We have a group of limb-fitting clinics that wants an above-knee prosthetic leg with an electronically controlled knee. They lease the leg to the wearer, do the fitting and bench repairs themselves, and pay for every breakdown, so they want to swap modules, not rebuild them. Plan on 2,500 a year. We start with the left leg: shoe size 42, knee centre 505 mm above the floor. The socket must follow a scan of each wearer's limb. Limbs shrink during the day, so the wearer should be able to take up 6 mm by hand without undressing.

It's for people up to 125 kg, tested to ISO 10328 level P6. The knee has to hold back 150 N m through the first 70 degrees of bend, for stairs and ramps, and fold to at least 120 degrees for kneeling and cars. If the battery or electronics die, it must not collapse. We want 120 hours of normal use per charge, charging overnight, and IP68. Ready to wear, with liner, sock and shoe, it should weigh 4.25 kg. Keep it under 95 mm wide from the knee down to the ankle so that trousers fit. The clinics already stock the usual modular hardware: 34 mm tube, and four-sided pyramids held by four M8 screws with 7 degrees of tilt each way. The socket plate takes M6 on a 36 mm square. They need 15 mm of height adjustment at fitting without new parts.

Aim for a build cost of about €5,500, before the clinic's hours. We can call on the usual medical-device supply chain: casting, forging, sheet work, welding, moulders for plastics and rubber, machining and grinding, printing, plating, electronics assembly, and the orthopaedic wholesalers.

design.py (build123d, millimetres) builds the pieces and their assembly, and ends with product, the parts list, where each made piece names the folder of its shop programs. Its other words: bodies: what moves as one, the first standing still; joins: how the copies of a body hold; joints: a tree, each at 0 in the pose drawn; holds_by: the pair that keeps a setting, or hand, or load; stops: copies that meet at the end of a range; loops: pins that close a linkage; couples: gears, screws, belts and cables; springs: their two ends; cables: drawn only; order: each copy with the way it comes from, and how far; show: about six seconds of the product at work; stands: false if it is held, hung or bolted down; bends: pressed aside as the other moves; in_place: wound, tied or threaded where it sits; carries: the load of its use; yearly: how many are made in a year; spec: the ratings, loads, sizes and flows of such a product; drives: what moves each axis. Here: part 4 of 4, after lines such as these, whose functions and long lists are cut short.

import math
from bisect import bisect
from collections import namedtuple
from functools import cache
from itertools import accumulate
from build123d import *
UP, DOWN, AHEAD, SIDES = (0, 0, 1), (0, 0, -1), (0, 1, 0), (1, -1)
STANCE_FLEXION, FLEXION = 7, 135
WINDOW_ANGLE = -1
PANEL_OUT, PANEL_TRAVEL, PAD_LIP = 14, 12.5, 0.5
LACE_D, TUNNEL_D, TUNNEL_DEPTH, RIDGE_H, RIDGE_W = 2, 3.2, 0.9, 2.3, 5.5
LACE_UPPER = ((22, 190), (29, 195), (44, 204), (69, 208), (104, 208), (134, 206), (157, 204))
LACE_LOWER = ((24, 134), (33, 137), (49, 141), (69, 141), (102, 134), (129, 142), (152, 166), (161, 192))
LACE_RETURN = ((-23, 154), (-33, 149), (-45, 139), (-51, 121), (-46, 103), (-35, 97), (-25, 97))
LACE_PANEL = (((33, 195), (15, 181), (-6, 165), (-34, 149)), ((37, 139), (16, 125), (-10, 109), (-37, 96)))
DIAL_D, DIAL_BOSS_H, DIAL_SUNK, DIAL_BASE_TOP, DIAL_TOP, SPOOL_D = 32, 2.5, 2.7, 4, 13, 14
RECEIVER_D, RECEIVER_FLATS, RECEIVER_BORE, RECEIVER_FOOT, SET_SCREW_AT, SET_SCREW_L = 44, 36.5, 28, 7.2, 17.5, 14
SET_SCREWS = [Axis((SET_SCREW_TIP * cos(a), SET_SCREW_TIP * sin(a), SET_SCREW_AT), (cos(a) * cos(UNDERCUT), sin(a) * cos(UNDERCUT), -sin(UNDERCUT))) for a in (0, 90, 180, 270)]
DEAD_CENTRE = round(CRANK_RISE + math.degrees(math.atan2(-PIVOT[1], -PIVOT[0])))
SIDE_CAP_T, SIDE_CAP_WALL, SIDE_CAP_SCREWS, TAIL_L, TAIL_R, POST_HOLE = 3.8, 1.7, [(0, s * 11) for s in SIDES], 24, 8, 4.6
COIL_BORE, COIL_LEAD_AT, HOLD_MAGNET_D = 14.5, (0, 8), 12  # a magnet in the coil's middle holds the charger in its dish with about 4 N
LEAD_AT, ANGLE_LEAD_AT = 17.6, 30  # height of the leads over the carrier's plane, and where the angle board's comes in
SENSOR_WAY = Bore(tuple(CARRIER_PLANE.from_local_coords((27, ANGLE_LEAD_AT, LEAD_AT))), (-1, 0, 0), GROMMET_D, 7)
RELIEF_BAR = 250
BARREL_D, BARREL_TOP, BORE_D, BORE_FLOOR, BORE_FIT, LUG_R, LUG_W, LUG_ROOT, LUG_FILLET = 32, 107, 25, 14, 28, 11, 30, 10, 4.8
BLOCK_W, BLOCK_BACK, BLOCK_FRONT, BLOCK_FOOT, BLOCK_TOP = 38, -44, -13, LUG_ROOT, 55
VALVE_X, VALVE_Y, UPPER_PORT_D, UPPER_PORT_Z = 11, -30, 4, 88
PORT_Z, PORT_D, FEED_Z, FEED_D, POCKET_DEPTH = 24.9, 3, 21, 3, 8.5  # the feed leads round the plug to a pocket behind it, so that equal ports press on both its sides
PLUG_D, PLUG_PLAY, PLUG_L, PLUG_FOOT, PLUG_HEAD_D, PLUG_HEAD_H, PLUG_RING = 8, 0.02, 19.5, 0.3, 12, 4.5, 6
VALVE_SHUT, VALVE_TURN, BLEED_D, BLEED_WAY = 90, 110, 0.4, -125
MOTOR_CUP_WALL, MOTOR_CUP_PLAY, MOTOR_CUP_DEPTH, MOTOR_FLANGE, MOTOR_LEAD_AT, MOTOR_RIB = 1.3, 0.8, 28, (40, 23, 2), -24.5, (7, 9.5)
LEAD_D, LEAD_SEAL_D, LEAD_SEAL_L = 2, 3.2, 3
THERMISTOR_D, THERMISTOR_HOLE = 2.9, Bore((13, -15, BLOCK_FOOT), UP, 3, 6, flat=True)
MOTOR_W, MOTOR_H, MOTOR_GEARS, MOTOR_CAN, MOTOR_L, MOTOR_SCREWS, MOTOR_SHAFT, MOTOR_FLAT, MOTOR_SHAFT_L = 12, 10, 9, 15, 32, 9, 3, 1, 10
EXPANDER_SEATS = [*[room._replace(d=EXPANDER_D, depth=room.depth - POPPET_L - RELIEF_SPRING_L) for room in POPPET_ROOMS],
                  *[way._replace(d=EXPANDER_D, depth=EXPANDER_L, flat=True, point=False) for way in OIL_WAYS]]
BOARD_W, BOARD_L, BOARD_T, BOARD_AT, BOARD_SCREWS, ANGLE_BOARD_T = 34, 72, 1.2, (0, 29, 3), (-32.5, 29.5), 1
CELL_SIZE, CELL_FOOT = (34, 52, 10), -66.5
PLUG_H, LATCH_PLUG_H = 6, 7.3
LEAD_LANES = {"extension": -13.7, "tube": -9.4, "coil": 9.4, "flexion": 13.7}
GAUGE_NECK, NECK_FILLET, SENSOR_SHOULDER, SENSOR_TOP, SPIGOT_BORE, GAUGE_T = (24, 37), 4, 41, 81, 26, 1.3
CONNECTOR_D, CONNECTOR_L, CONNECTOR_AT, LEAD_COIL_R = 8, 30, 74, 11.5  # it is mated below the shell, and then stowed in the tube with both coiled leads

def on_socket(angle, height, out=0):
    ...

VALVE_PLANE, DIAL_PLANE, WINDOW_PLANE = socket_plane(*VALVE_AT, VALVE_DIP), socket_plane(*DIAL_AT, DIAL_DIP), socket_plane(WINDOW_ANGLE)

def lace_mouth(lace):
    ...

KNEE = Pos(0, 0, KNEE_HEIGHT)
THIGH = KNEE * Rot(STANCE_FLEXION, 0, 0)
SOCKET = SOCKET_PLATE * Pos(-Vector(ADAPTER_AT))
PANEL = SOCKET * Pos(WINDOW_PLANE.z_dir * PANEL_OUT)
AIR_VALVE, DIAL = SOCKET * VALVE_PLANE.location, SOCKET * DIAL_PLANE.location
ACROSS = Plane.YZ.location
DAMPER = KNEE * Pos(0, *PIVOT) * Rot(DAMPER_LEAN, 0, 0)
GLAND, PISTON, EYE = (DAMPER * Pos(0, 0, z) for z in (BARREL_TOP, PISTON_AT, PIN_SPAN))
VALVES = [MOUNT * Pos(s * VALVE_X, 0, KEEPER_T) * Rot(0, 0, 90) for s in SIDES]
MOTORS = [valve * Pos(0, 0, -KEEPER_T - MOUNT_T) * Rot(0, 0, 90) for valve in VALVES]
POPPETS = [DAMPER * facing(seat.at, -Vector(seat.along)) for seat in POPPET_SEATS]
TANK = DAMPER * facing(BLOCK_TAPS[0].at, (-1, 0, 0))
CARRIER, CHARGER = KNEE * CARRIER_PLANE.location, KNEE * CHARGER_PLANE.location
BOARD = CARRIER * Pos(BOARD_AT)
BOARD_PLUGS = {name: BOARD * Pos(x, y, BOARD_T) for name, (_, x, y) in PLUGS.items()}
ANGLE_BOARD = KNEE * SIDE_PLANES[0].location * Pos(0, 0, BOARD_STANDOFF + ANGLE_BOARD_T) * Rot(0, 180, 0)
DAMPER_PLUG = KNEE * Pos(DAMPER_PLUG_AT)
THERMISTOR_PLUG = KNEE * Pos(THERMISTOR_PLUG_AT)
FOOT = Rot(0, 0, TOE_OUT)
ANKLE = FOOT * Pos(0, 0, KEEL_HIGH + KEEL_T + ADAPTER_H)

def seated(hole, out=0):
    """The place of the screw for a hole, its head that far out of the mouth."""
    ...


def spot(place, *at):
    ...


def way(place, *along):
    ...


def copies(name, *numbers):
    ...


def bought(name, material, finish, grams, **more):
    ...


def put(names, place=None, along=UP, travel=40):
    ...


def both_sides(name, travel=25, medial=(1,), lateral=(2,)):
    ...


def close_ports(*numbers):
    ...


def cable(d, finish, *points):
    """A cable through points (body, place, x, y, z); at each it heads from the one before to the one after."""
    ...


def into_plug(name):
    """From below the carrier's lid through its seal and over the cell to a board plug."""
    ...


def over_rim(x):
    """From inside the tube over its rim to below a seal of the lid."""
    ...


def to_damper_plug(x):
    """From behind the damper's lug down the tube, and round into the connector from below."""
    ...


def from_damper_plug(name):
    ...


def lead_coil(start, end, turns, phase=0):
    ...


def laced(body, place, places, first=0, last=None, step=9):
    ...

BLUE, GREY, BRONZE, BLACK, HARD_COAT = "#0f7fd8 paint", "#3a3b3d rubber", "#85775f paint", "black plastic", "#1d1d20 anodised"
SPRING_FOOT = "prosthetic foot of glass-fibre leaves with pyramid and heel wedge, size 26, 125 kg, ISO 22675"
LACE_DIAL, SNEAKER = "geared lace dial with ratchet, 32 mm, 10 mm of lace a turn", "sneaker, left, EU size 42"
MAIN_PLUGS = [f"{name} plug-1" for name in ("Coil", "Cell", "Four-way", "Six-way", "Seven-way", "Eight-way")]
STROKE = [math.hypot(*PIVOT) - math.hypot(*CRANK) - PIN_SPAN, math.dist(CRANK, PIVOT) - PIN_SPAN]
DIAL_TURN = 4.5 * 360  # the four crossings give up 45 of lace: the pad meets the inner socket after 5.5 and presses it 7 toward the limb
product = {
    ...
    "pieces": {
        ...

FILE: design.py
        "Reserve capacitor": bought("flat supercapacitor 0.47 F 4.2 V, 21 x 14 x 3.5", "aluminium foil", "aluminium", 1.3),
        **{f"{name} plug": bought(f"JST GH connector, {pins} pins, socket and keyed latching plug", "PA6", "white plastic", 0.1 * pins)
           for name, pins in (("Coil", 2), ("Cell", 3), ("Four-way", 4), ("Six-way", 6), ("Seven-way", 7), ("Eight-way", 8))},
        "Angle plug": bought("JST SH connector, 4 pins, socket and keyed plug", "PA6", "white plastic", 0.2),
        "Tube connector": bought("keyed in-line connector, 6 pins, IP68, 8 x 30", "PA6", "blue plastic", 3),
        "Damper connector": bought("keyed latching in-line connector, 14 pins of 1 A, IP68, 10 x 30", "PA6", BLACK, 5),
        "Thermistor connector": bought("keyed in-line connector, 2 pins, IP68, 8 x 30", "PA6", BLACK, 3),
        "Lid seal": bought("O-ring 104 x 1.5, NBR 70", "rubber NBR", "black rubber", 0.7),
        "Motor seal": bought("O-ring 15 x 1, NBR 70", "rubber NBR", "black rubber", 0.05),
        "Lead seal": bought("single-wire seal for a 2 mm lead in a 3.2 mm hole", "silicone", "blue rubber", 0.03),
        "Sealing washer": bought("nylon sealing washer 2.2 x 4.5 x 0.5", "PA6", "white plastic", 0.01),
        "Potting": bought("soft two-part polyurethane potting resin", "polyurethane", "grey rubber", 1),
        "Grommet": bought("split barbed cable grommet for an 8 mm hole", "rubber EPDM", "black rubber", 0.3),
        "Sound membrane": bought("self-adhesive waterproof acoustic vent, 6 x 0.3", "woven polyester", "black plastic", 0.01),
        "Charging coil": bought("inductive charging receiver 5 V 2.5 W, ring 26 x 14.5 x 2, potted with its ferrite, rectifier and lead", "copper", "copper", 4),
        "Strain gauge": bought("waterproof strain gauge, potted with its lead, full bridge 1000 ohm", "polyimide", "orange plastic", 0.2),
        "Air valve gasket": bought("flat sealing washer 18 x 24 x 1, NBR", "rubber NBR", "black rubber", 0.3),
        "Liner": bought("silicone seal-in liner with two sealing rings, transfemoral, 3 mm", "silicone", "#8d9094 rubber", 350),

        "Dial base": bought(LACE_DIAL, "PA6", BLACK, 5),
        "Dial knob": bought(LACE_DIAL, "PA6", BLACK, 11),
        "Foot adapter": bought(SPRING_FOOT, "titanium Ti-6Al-4V", "titanium", 170),
        "Keel": bought(SPRING_FOOT, "glass-fibre epoxy laminate", BLACK, 120),
        "Sole leaf": bought(SPRING_FOOT, "glass-fibre epoxy laminate", BLACK, 95),
        "Heel bumper": bought(SPRING_FOOT, "polyurethane foam", "black rubber", 18),
        "Foot shell": bought("cosmetic foot shell, left, size 26", "TPU", "#c9a07e rubber", 180),
        "Sock": bought("ankle sock cuff", "fabric", "#141416 fabric", 10),
        "Sneaker outsole": bought(SNEAKER, "rubber", "#2a2a2c rubber", 110),
        "Sneaker midsole": bought(SNEAKER, "foam", "#f0f0ee rubber", 100),
        "Sneaker upper": bought(SNEAKER, "fabric", "#f4f4f4 fabric", 65),
        "Sneaker collar": bought(SNEAKER, "fabric", "#1b1b1d fabric", 20),
        "Sneaker eyestay": bought(SNEAKER, "fabric", "#1b1b1d fabric", 10),
        "Sneaker tongue": bought(SNEAKER, "fabric", "#26262a fabric", 6),
        "Sneaker lace": bought(SNEAKER, "fabric", "#ffffff fabric", 4),
        # Machine screws, piston, gland and valve ring take threadlocker. Alignment screws 15 N m, clamp screw 7. The piston's ring is of 90 Shore.
        # The knee shaft's magnet is magnetised across its diameter
        **{name: {"bought": size} for name, size in {
            "Valve stop": "ISO2338 1.5x8", "Mount dowel": "ISO2338 2x8", "Magnet": "MAGNET 6x2.5", "Charger magnet": "MAGNET 12x2", "Check ball": "BALL 5", "Insert": "INSERT M3x4",
            "Piston seal": "ORING 20.5x2.5", "Gland seal": "ORING 23.5x1.5", "Check seal": "ORING 8.5x1.5", "Reservoir seal": "ORING 22.5x1.5", "Stem seal": "ORING 6.2x1", "Air valve seal": "ORING 9x1.5",
            "Pin set screw": "ISO4026 M4x5", "Alignment screw": "ISO4026 M8x14", "Board screw": "TAPPING 2.2x9.5",
            "Motor screw": "ISO4762 M1.6x3", "Keeper screw": "ISO4762 M3x6", "Mount screw": "ISO4762 M3x12", "Clamp screw": "ISO4762 M5x20",
            "Side cap screw": "ISO10642 M2.5x8", "Stop screw": "ISO10642 M2.5x16", "Carrier screw": "ISO10642 M3x6", "Cover screw": "ISO10642 M3x10", "Pivot screw": "ISO10642 M4x10",
            "Pyramid screw": "ISO10642 M5x16", "Anchor screw": "ISO10642 M6x16"}.items()},
    },
    "bodies": {
        "shin": ["Frame-1"],
        "thigh": ["Rotor-1", "Knee shaft-1", "Shaft set screw-1", *copies("Thrust washer"), *copies("Needles"),
                  "Magnet cup-1", "Magnet-1", "Upper pin-1", "Pin set screw-1",
                  "Pyramid-1", *copies("Pyramid screw", 1, 2, 3, 4), *copies("Alignment screw", 1, 2, 3, 4), "Socket receiver-1", *copies("Anchor screw", 1, 2, 3, 4), "Anchor-1",
                  *copies("Anchor sleeve", 1, 2, 3, 4), "Socket frame-1", "Inner socket-1", "Liner-1", "Dial base-1", "Air valve seat-1", "Air valve ring-1", "Air valve cap-1", "Air valve flap-1", "Flap spring-1",
                  "Flap seat-1", "Air valve seal-1", "Air valve gasket-1"],
        "cylinder": ["Cylinder-1", *copies("Lower bush"), *copies("Pivot spacer"), *copies("Expander plug", *range(1, 7)), "Extension spring-1", "Gland-1", "Gland seal-1", "Rod guide-1", "Rod seal-1", "Wiper-1",
                     *copies("Check ball"), *copies("Check spring"), *copies("Check cap", 1, 2, 3, 4), *copies("Check seal", 1, 2, 3, 4), "Reservoir cap-1", "Reservoir seal-1", "Bladder-1",
                     "Gas pellet-1", "Gas screw-1", *copies("Relief poppet"), *copies("Relief spring"), "Oil thermistor-1", *copies("Mount dowel"), "Plug keeper-1", "Keeper screw-1",
                     "Motor housing-1", *copies("Motor seal"), *copies("Lead seal"),
                     "Motor mount-1", *copies("Valve stop"), *copies("Mount screw"), *copies("Valve motor"), *copies("Motor screw", 1, 2, 3, 4)],
        "piston": ["Piston-1", "Piston seal-1", "Piston rod-1", "Upper bush-1"],
        "flexion plug": ["Valve plug-1", "Stem seal-1", "Valve dog-1", "Motor shaft-1"],
        "extension plug": ["Valve plug-2", "Stem seal-2", "Valve dog-2", "Motor shaft-2"],
        "panel": ["Panel-1", "Pad-1"],
        "dial": ["Dial knob-1"],
    },
    "joins": [
        *[[name, "Frame-1", "press"] for name in (*copies("Needle cup"), *copies("Grommet"), *copies("Pivot bush"))],
        *[[name, "Stop block-1", "glue"] for name in copies("Bumper")],
        *[[name, "Cylinder-1", "press"] for name in (*copies("Lower bush"), *copies("Pivot spacer"), *copies("Mount dowel"))],
        *[[name, "Cylinder-1", "press"] for name in copies("Expander plug", *range(1, 7))],  # a ball is driven in and spreads the ribbed sleeve into the wall
        ["Upper bush-1", "Piston rod-1", "press"], ["Rod guide-1", "Gland-1", "press"], ["Wiper-1", "Gland-1", "press"], ["Bladder-1", "Reservoir cap-1", "glue"],
        *[[name, "Motor mount-1", "glue"] for name in copies("Valve stop")], ["Oil thermistor-1", "Cylinder-1", "glue"],
        ["Magnet cup-1", "Knee shaft-1", "glue"], ["Magnet-1", "Magnet cup-1", "glue"],
        *[[name, "Carrier-1", "press"] for name in copies("Insert")],  # knurled and set hot
        *[[f"Lead seal-{k}", "Motor housing-1" if k < 3 else "Carrier lid-1", "press"] for k in range(1, 8)],
        ["Sound membrane-1", "Carrier lid-1", "glue"], ["Potting-1", "Angle board-1", "glue"], ["Potting-1", "Side cap-1", "glue"],
        *[[name, "Charger cover-1", "glue"] for name in ("Charging coil-1", "Charger magnet-1")],
        ["Vibrator-1", "Main board-1", "solder"],  # its leads are soldered, its case is stuck on
        # Only the sockets are soldered, their plugs pull out
        ["Angle plug-1", "Angle board-1", "solder"], *[[name, "Main board-1", "solder"] for name in (*MAIN_PLUGS, "Reserve capacitor-1")],
        ["Front face-1", "Shin shell-1", "snap"], ["Clamp collar-1", "Frame-1", "clamp"], ["Frame-1", "Tube-1", "clamp"], ["Load sensor-1", "Tube-1", "glue"],
        *[[name, "Load sensor-1", "glue"] for name in copies("Strain gauge")],
        ["Heel bumper-1", "Keel-1", "glue"], ["Heel bumper-1", "Sole leaf-1", "glue"],
        ["Sock-1", "Tube-1", "press"],  # an elastic hem
        *[[name, "Socket frame-1", "glue"] for name in ("Dial base-1", "Anchor-1", *copies("Anchor sleeve", 1, 2, 3, 4))],
        ["Pad-1", "Panel-1", "glue"], ["Flap seat-1", "Air valve cap-1", "glue"],
        ["Liner-1", "Inner socket-1", "rests"],  # it is worn on the limb and held by suction
    ],
    "joints": [
        {"name": "knee", "type": "hinge", "on": "shin", "moves": "thigh", "at": spot(KNEE), "axis": [1, 0, 0], "range": [-STANCE_FLEXION, FLEXION - STANCE_FLEXION], "holds_by": "load"},
        {"name": "damper pivot", "type": "hinge", "on": "shin", "moves": "cylinder", "at": spot(DAMPER), "axis": [1, 0, 0]},
        {"name": "piston", "type": "slide", "on": "cylinder", "moves": "piston", "at": spot(PISTON), "axis": way(DAMPER), "range": STROKE},
        *[{"name": f"{name} valve", "type": "hinge", "on": "cylinder", "moves": f"{name} plug", "at": spot(place), "axis": way(DAMPER), "range": [0, VALVE_TURN]}
          for name, place in zip(("flexion", "extension"), VALVES)],
        {"name": "dial", "type": "hinge", "on": "thigh", "moves": "dial", "at": spot(DIAL), "axis": way(DIAL, *DOWN), "range": [0, DIAL_TURN], "holds_by": ["Dial base-1", "Dial knob-1"]},
        # The panel has no guide: it floats on its lace, and the limb pushes it back out
        {"name": "panel", "type": "slide", "on": "thigh", "moves": "panel", "at": spot(PANEL, *on_socket(WINDOW_ANGLE, 145)), "axis": way(SOCKET, *-WINDOW_PLANE.z_dir),
         "range": [0, PANEL_TRAVEL]},
    ],
    "loops": [{"between": ["piston", "thigh"], "at": spot(EYE), "axis": [1, 0, 0]}],
    "couples": [{"follows": "panel", "drive": "dial", "ratio": PANEL_TRAVEL / DIAL_TURN, "cable": True}],
    "stops": [{"joint": "knee", "at": -STANCE_FLEXION, "between": ["Rotor-1", "Bumper-1"]}, {"joint": "knee", "at": FLEXION - STANCE_FLEXION, "between": ["Rotor-1", "Stop block-1"]},
              *[{"joint": f"{name} valve", "at": at, "between": [f"Valve plug-{k}", f"Valve stop-{k}"]} for k, name in ((1, "flexion"), (2, "extension")) for at in (0, VALVE_TURN)]],
    "bends": [["Inner socket-1", "Pad-1"], ["Liner-1", "Pad-1"]],
    "springs": [{"copy": "Extension spring-1", "from": ["cylinder", spot(DAMPER, 0, 0, BORE_FLOOR)], "to": ["piston", spot(PISTON)]}],
    # The hip moves the knee; the motors only set the valves that brake it. A balanced plug takes 0.015 N m for its seal and thrust, 0.03 with the flow at 250 bar.
    # The peak is what the bridge's limit of 0.45 A leaves of the motor's 0.12 N m.
    "drives": [{"joint": f"{name} valve", "by": [f"Valve motor-{k}", f"Motor shaft-{k}"], "rated": 0.03, "peak": 0.09, "speed": 600} for k, name in ((1, "flexion"), (2, "extension"))],
    # Rails: CHARGE 5 V 0.5 A from the coil (coil cable, J2) to the charger U6; VBAT 3.7 V 1 A from the protected cell (cell cable, BT1, with its thermistor, and fuse F1);
    #   +3V3 0.25 A from VBAT by the regulator U7, which stays on the board; +3V3S 0.25 A by U13, which U1 switches, for the encoders, gauges and angle board;
    #   +5V 0.6 A for the back-up, stepped up by U12 from the reserve capacitor, which fills from VBAT through R11.
    # A day is 4 hours of walking at 54 mA, 12 of rest at 9 mA with the sensors pulsed, and 8 asleep at 1.5 mA: 14 mA on average, so the cell lasts five days.
    # Valve motors, held to 0.45 A by R9 and R10: bridges A and B of U2, through the solid-state changeovers K1 and K2; their encoders: inputs of U1; one six-core cable each (J3, J4).
    # Oil thermistor: input of U1 (J3). These three leads part at the damper connector, so the lid is closed before the damper goes in, and the damper lifts out alone.
    # The thermistor's lead also parts at its own connector, ahead of that one, so the motors are changed as a pair with their leads and their half of the damper connector.
    # Strain gauges: amplifier and converter U4, by the tube cable and its in-line connector (J5). Knee angle: AS5600 on the angle board, by the angle cable (J6).
    # Inertial unit U3, radio U5, beeper (Q1) and vibrator (Q2) sit on the main board.
    # There is no stop button: the safe state is the flexion valve on its bleed hole and the extension valve open. If cell, fuse, regulator or U1 fail, or U1 finds U2 or a sensor dead,
    # the kicks stop, and the watchdog U9 hands both motors to the back-up, which needs nothing but the reserve. A motor that doesn't follow sets off beeper and vibrator.
    "cables": [
        *[cable(LEAD_D, "black rubber", *[("cylinder", place, 0, -MOTOR_H / 2 - out, MOTOR_LEAD_AT) for out in (0, 3, 6)], *to_damper_plug(s * 6)) for s, place in zip(SIDES, MOTORS)],
        cable(1.4, "blue plastic", *[("cylinder", DAMPER, *THERMISTOR_HOLE.at[:2], z) for z in (BLOCK_FOOT, -5, -16)], *to_damper_plug(9)[:3],
              *[("shin", THERMISTOR_PLUG, 0, 0, CONNECTOR_L + z) for z in (6, 0)]),
        cable(1.4, "blue plastic", *[("shin", THERMISTOR_PLUG, 0, 0, z) for z in (0, -2)],
              *[("shin", DAMPER_PLUG, *at) for at in ((8, -8.5, -6.3), (5.6, -5, -8), (3.3, -1.5, -6.3), (2.25, 0, -2), (2.25, 0, 0))]),
        *[cable(LEAD_D, "black rubber", *from_damper_plug(name)) for name in ("flexion", "extension")],
        *[cable(0.9, f"{colour} plastic", ("shin", CARRIER, 1.2 * k - 8, CELL_FOOT + CELL_SIZE[1], 9), ("shin", CARRIER, 1.2 * k - 9.5, -7, 12.3), ("shin", BOARD_PLUGS["cell"], 0, 1.25 * k, LATCH_PLUG_H))
          for k, colour in enumerate(("red", "black", "yellow"), -1)],
        cable(LEAD_D, "red plastic", *[("shin", CHARGER, *COIL_LEAD_AT, z) for z in (1, -6)],
              *[("shin", KNEE, *at) for at in ((0, -32, -186), (0, -18, -183), (7, 3, -182))], *into_plug("coil")),
        cable(LEAD_D, "black rubber", ("shin", ANGLE_BOARD, 0, -TAIL_L - 1.5, ANGLE_BOARD_T + 4.5), ("shin", KNEE, 31, 6, -36), ("shin", KNEE, 31.5, 12, SENSOR_WAY.at[2] + 12),
              *[("shin", CARRIER, x, ANGLE_LEAD_AT, LEAD_AT) for x in (27.5, 22, 16.5)], ("shin", BOARD_PLUGS["angle"], 0, 0, LATCH_PLUG_H + 0.5)),
        # The knee's lead has 120 of slack and the gauges' leads 150.
        cable(LEAD_D, "grey rubber", *[("shin", ANKLE, 0, 0, CONNECTOR_AT + k * CONNECTOR_L) for k in (0.5, 1)], *[("shin", ANKLE, -LEAD_COIL_R, 0, z) for z in (120, 150)], *lead_coil(160, 190, 1.8, 240),
              *over_rim(LEAD_LANES["tube"]), *into_plug("tube")),
        *[cable(1.4, "grey rubber", ("shin", ANKLE, 0, s * (RECEIVER_BORE / 2 - GAUGE_T), GAUGE_NECK[0] + 8), *lead_coil(41, 63, 2.5, 90 * s + 60),
                ("shin", ANKLE, s * 5.5, s * 1.5, CONNECTOR_AT - 6), *[("shin", ANKLE, 0, 0, CONNECTOR_AT + k * CONNECTOR_L) for k in (0, 0.5)]) for s in SIDES],
        # One lace: from the spool through the panel, round the return tunnel, through the panel again and back to the spool.
        *[cable(LACE_D, "white plastic", ("dial", DIAL, *lace_mouth(lace).normalized() * SPOOL_D / 2), *laced("thigh", SOCKET, lace, 1, -1)[::-1], *laced("panel", PANEL, across, 1, -1))
          for lace, across in zip((LACE_UPPER, LACE_LOWER), LACE_PANEL)],
        cable(LACE_D, "white plastic", *laced("panel", PANEL, LACE_PANEL[0], -2), *laced("thigh", SOCKET, LACE_RETURN, 1, -1, 12), *laced("panel", PANEL, LACE_PANEL[1], -2)[::-1]),
    ],
    "order": [
        {"group": "gland", "steps": [put("Gland-1"), put("Rod seal-1", DAMPER, DOWN), put("Rod guide-1", DAMPER, DOWN), put("Wiper-1", DAMPER), put("Gland seal-1", DAMPER, DOWN)]},
        {"group": "rod", "steps": [put("Piston rod-1"), put("Upper bush-1", ACROSS), put("@gland", DAMPER, DOWN, 60), put("Piston-1", DAMPER, DOWN), put("Piston seal-1", DAMPER, DOWN)]},
        {"group": "reservoir", "steps": [put("Reservoir cap-1"), put("Bladder-1", TANK, DOWN), put("Gas pellet-1", TANK), put("Gas screw-1", TANK)]},
        *[{"group": f"plug {k}", "steps": [put(f"Valve plug-{k}"), put(f"Stem seal-{k}", DAMPER)]} for k in (1, 2)],
        {"group": "motors", "steps": [put("Motor mount-1"), put(copies("Valve stop"), DAMPER), *[put([f"Valve motor-{k}", f"Motor shaft-{k}"], DAMPER, DOWN) for k in (1, 2)],
                                      put(copies("Motor screw", 1, 2, 3, 4), DAMPER), put(copies("Motor seal"), DAMPER, DOWN), put("Motor housing-1", DAMPER, DOWN), put(copies("Lead seal"), DAMPER, AHEAD)]},
        {"group": "damper", "steps": [
            put("Cylinder-1"), *both_sides("Lower bush"), *both_sides("Pivot spacer"),
            *[put(f"Relief {name}-{k}", place) for k, place in enumerate(POPPETS, 1) for name in ("poppet", "spring")],
            *[put(f"Expander plug-{k}", DAMPER * seated(seat)) for k, seat in enumerate(EXPANDER_SEATS, 1)], put(copies("Mount dowel"), DAMPER, DOWN),
            put("Extension spring-1", DAMPER, travel=100), put("@rod", DAMPER, travel=70),
            *both_sides("Check ball"), *both_sides("Check spring"), *close_ports(1, 2),
            *[put(f"@plug {k}", DAMPER, DOWN, 60) for k in (1, 2)], put(copies("Valve dog"), DAMPER, DOWN), put("Plug keeper-1", DAMPER, DOWN), put("Keeper screw-1", DAMPER, DOWN),
            put("Reservoir seal-1", TANK), put("@reservoir", TANK, travel=50), *close_ports(3, 4),
            put("Oil thermistor-1", DAMPER, DOWN), put("@motors", DAMPER, DOWN), put(copies("Mount screw"), DAMPER, DOWN, 50)]},
        {"group": "main board", "steps": [put("Main board-1"), put(["Vibrator-1", *MAIN_PLUGS], BOARD), put("Reserve capacitor-1", BOARD, DOWN)]},
        {"group": "electronics", "steps": [put("Carrier-1"), put(copies("Insert"), CARRIER, DOWN), put("@main board", CARRIER), put("Cell-1", CARRIER)]},
        {"group": "lid", "steps": [put("Carrier lid-1"), put(["Sound membrane-1", "Lid seal-1"], CARRIER, DOWN),
                                   *[put(name, CARRIER, (0, -1, 0)) for name in copies("Lead seal", 3, 4, 5, 6)], put("Lead seal-7", ACROSS)]},
        {"group": "stop", "steps": [put("Stop block-1"), put(copies("Bumper"), KNEE)]},
        {"group": "shaft", "steps": [put("Knee shaft-1"), put("Magnet cup-1", ACROSS), put("Magnet-1", ACROSS)]},
        {"group": "angle sensor", "steps": [put("Side cap-1"), put("Angle board-1", ANGLE_BOARD), put("Angle plug-1", ANGLE_BOARD), {"put": ["Potting-1"], "in_place": "poured"}]},
        {"group": "charger", "steps": [put("Charger cover-1"), put(["Charging coil-1", "Charger magnet-1"], CHARGER, DOWN)]},
        {"group": "tube", "steps": [put("Load sensor-1"), put(copies("Strain gauge"), ANKLE, DOWN), put("Tube-1", ANKLE), put("Tube connector-1", ANKLE, travel=60)]},
        {"group": "foot", "steps": [put(["Keel-1", "Foot adapter-1", "Heel bumper-1", "Sole leaf-1"]), put("Foot shell-1", FOOT, AHEAD, 260)]},
        {"group": "panel", "steps": [put("Panel-1"), put("Pad-1", SOCKET, -WINDOW_PLANE.z_dir)]},
        {"group": "air valve", "steps": [put("Air valve cap-1"), *[put(name, AIR_VALVE, DOWN) for name in ("Flap spring-1", "Air valve flap-1", "Flap seat-1", "Air valve seal-1")]]},
        {"group": "valve housing", "steps": [put("Air valve seat-1"), put("Air valve gasket-1", AIR_VALVE)]},
        {"group": "socket", "steps": [
            put("Socket frame-1"), put(copies("Anchor sleeve", 1, 2, 3, 4), SOCKET, DOWN), put("Anchor-1", SOCKET, travel=320), put("Socket receiver-1", SOCKET, DOWN), put(copies("Anchor screw", 1, 2, 3, 4), SOCKET, DOWN),
            put("Inner socket-1", SOCKET, travel=320), {"put": ["@valve housing"], "path": [way(AIR_VALVE, 0, 0, -30), way(SOCKET, 0, 0, 320)]},
            put("Air valve ring-1", AIR_VALVE), put("@air valve", AIR_VALVE),
            put(["Dial base-1", "Dial knob-1"], DIAL), put("@panel", SOCKET, WINDOW_PLANE.z_dir)]},

        put("Frame-1"),
        *[put([f"Needle cup-{k}", f"Needles-{k}"], KNEE, (s, 0, 0)) for k, s in zip((1, 2), SIDES)],
        *both_sides("Pivot bush"),
        {"put": ["@electronics"], "path": [way(CARRIER, 0, 0, 6), [0, 0, 200]]},
        put(copies("Carrier screw"), CARRIER, DOWN),
        put("Grommet-1", CHARGER), put("@charger", CHARGER), put(copies("Cover screw"), CHARGER),
        {"put": ["@lid"], "path": [way(CARRIER, 0, 0, 14), [0, 0, 200]]},
        put(copies("Sealing washer"), CARRIER), put(copies("Board screw"), CARRIER), put("Grommet-2", ACROSS),
        {"put": ["@damper"], "path": [[0, 0, 45], way(DAMPER, 0, 0, 190)]},
        put("Lower pin-1", ACROSS, travel=70), *both_sides("Pivot cap"), *both_sides("Pivot screw"), put(["Damper connector-1", "Thermistor connector-1"], KNEE, DOWN),
        put("@stop", KNEE, travel=50), put(copies("Stop pin"), ACROSS, travel=70),
        *both_sides("Pin plate"), put(copies("Stop screw"), ACROSS), put(copies("Side cap screw", 5, 6), ACROSS, DOWN),
        put("Rotor-1", THIGH), put(copies("Thrust washer"), KNEE), put("@shaft", ACROSS, travel=75), put("Shaft set screw-1", THIGH),
        put("Upper pin-1", ACROSS, travel=65), put("Pin set screw-1", THIGH, (0, -1, 0)),
        put("Pyramid-1", THIGH), put(copies("Pyramid screw", 1, 2, 3, 4), THIGH),
        put("@angle sensor", ACROSS), put("Side cap-2", ACROSS, DOWN), *both_sides("Side cap screw", 25, (1, 2), (3, 4)),
        put("@socket", THIGH),
        *[{"put": [f"Alignment screw-{k}"], "path": [way(THIGH, *s.direction * 15), way(THIGH, 30 * s.direction.X, 30 * s.direction.Y, 0)]} for k, s in enumerate(SET_SCREWS, 1)],
        put("Clamp collar-1", KNEE, DOWN), put("Shin shell-1", KNEE, DOWN, 300),  # its dome stretches over the side caps
        *both_sides("Cover screw", 25, (3, 5), (4, 6)), put("Front face-1", KNEE, AHEAD, 90),
        put("@tube", KNEE, DOWN, 100), put("Clamp screw-1", ACROSS, DOWN, 50),
        put("@foot", FOOT, DOWN), *[put(f"Alignment screw-{k}", ANKLE, screw.direction) for k, screw in enumerate(SET_SCREWS, 5)],
        put("Liner-1", SOCKET, travel=320), put("Sock-1", FOOT, AHEAD, 270),
        put([f"Sneaker {name}-1" for name in ("outsole", "midsole", "upper", "collar", "eyestay", "tongue", "lace")], FOOT, AHEAD, 290),
    ],
    "show": [
        {"move": {"dial": DIAL_TURN}, "seconds": 1.2},
        {"move": {"knee": 5, "flexion valve": 70}, "seconds": 0.5},
        {"move": {"knee": -STANCE_FLEXION, "flexion valve": 0}, "seconds": 0.5},
        {"move": {"knee": 60 - STANCE_FLEXION}, "seconds": 0.7},
        {"move": {"knee": -STANCE_FLEXION, "extension valve": 45}, "seconds": 0.7},
        {"move": {"knee": DEAD_CENTRE - STANCE_FLEXION, "flexion valve": 60, "extension valve": 0}, "seconds": 1.2},
        {"move": {"knee": FLEXION - STANCE_FLEXION, "flexion valve": 0, "extension valve": 60}, "seconds": 0.5},
        {"move": {"knee": 0, "extension valve": 0}, "seconds": 1.2},
    ],
    "stands": False,  # it is worn: the wearer's thigh holds it upright
    "carries": [{"on": ["Socket frame-1"], "newtons": 1250}],  # a wearer of 125 kg
    "spec": {
        "grams": 4250,
        "volts": 3.7, "watts": 0.05, "run_hours": 120, "ip": 68,
        # Proof loads of ISO 10328 for 125 kg (P6): heel strike, and toe-off on a line from 72 ahead of the knee and 35 beside it to 120 ahead of the ankle and 22 beside it.
        "loads": [{"on": "Socket receiver-1", "newtons": 2490, "way": [0, 0, -1]},
                  {"on": "Socket receiver-1", "newtons": 2260, "way": way(KNEE, *Vector(-13, 48, -420).normalized()), "at": spot(KNEE, 35, 72, 0)},
                  {"joint": "knee", "newton_metres": 150}, {"in": "Cylinder-1", "bar": RELIEF_BAR}],
        "flows": [{"of": "hydraulic oil", "bar": RELIEF_BAR, "in": spot(DAMPER, s * VALVE_X, BLOCK_FRONT - 3, PORT_Z), "out": spot(DAMPER, s * VALVE_X, VALVE_Y, BLOCK_FOOT + PLUG_L + 1),
                   "open": {f"{name} valve": 0}, "shut": {"flexion valve": VALVE_SHUT, "extension valve": VALVE_SHUT}, "bore": 2} for s, name in zip(SIDES, ("flexion", "extension"))],
    },
}
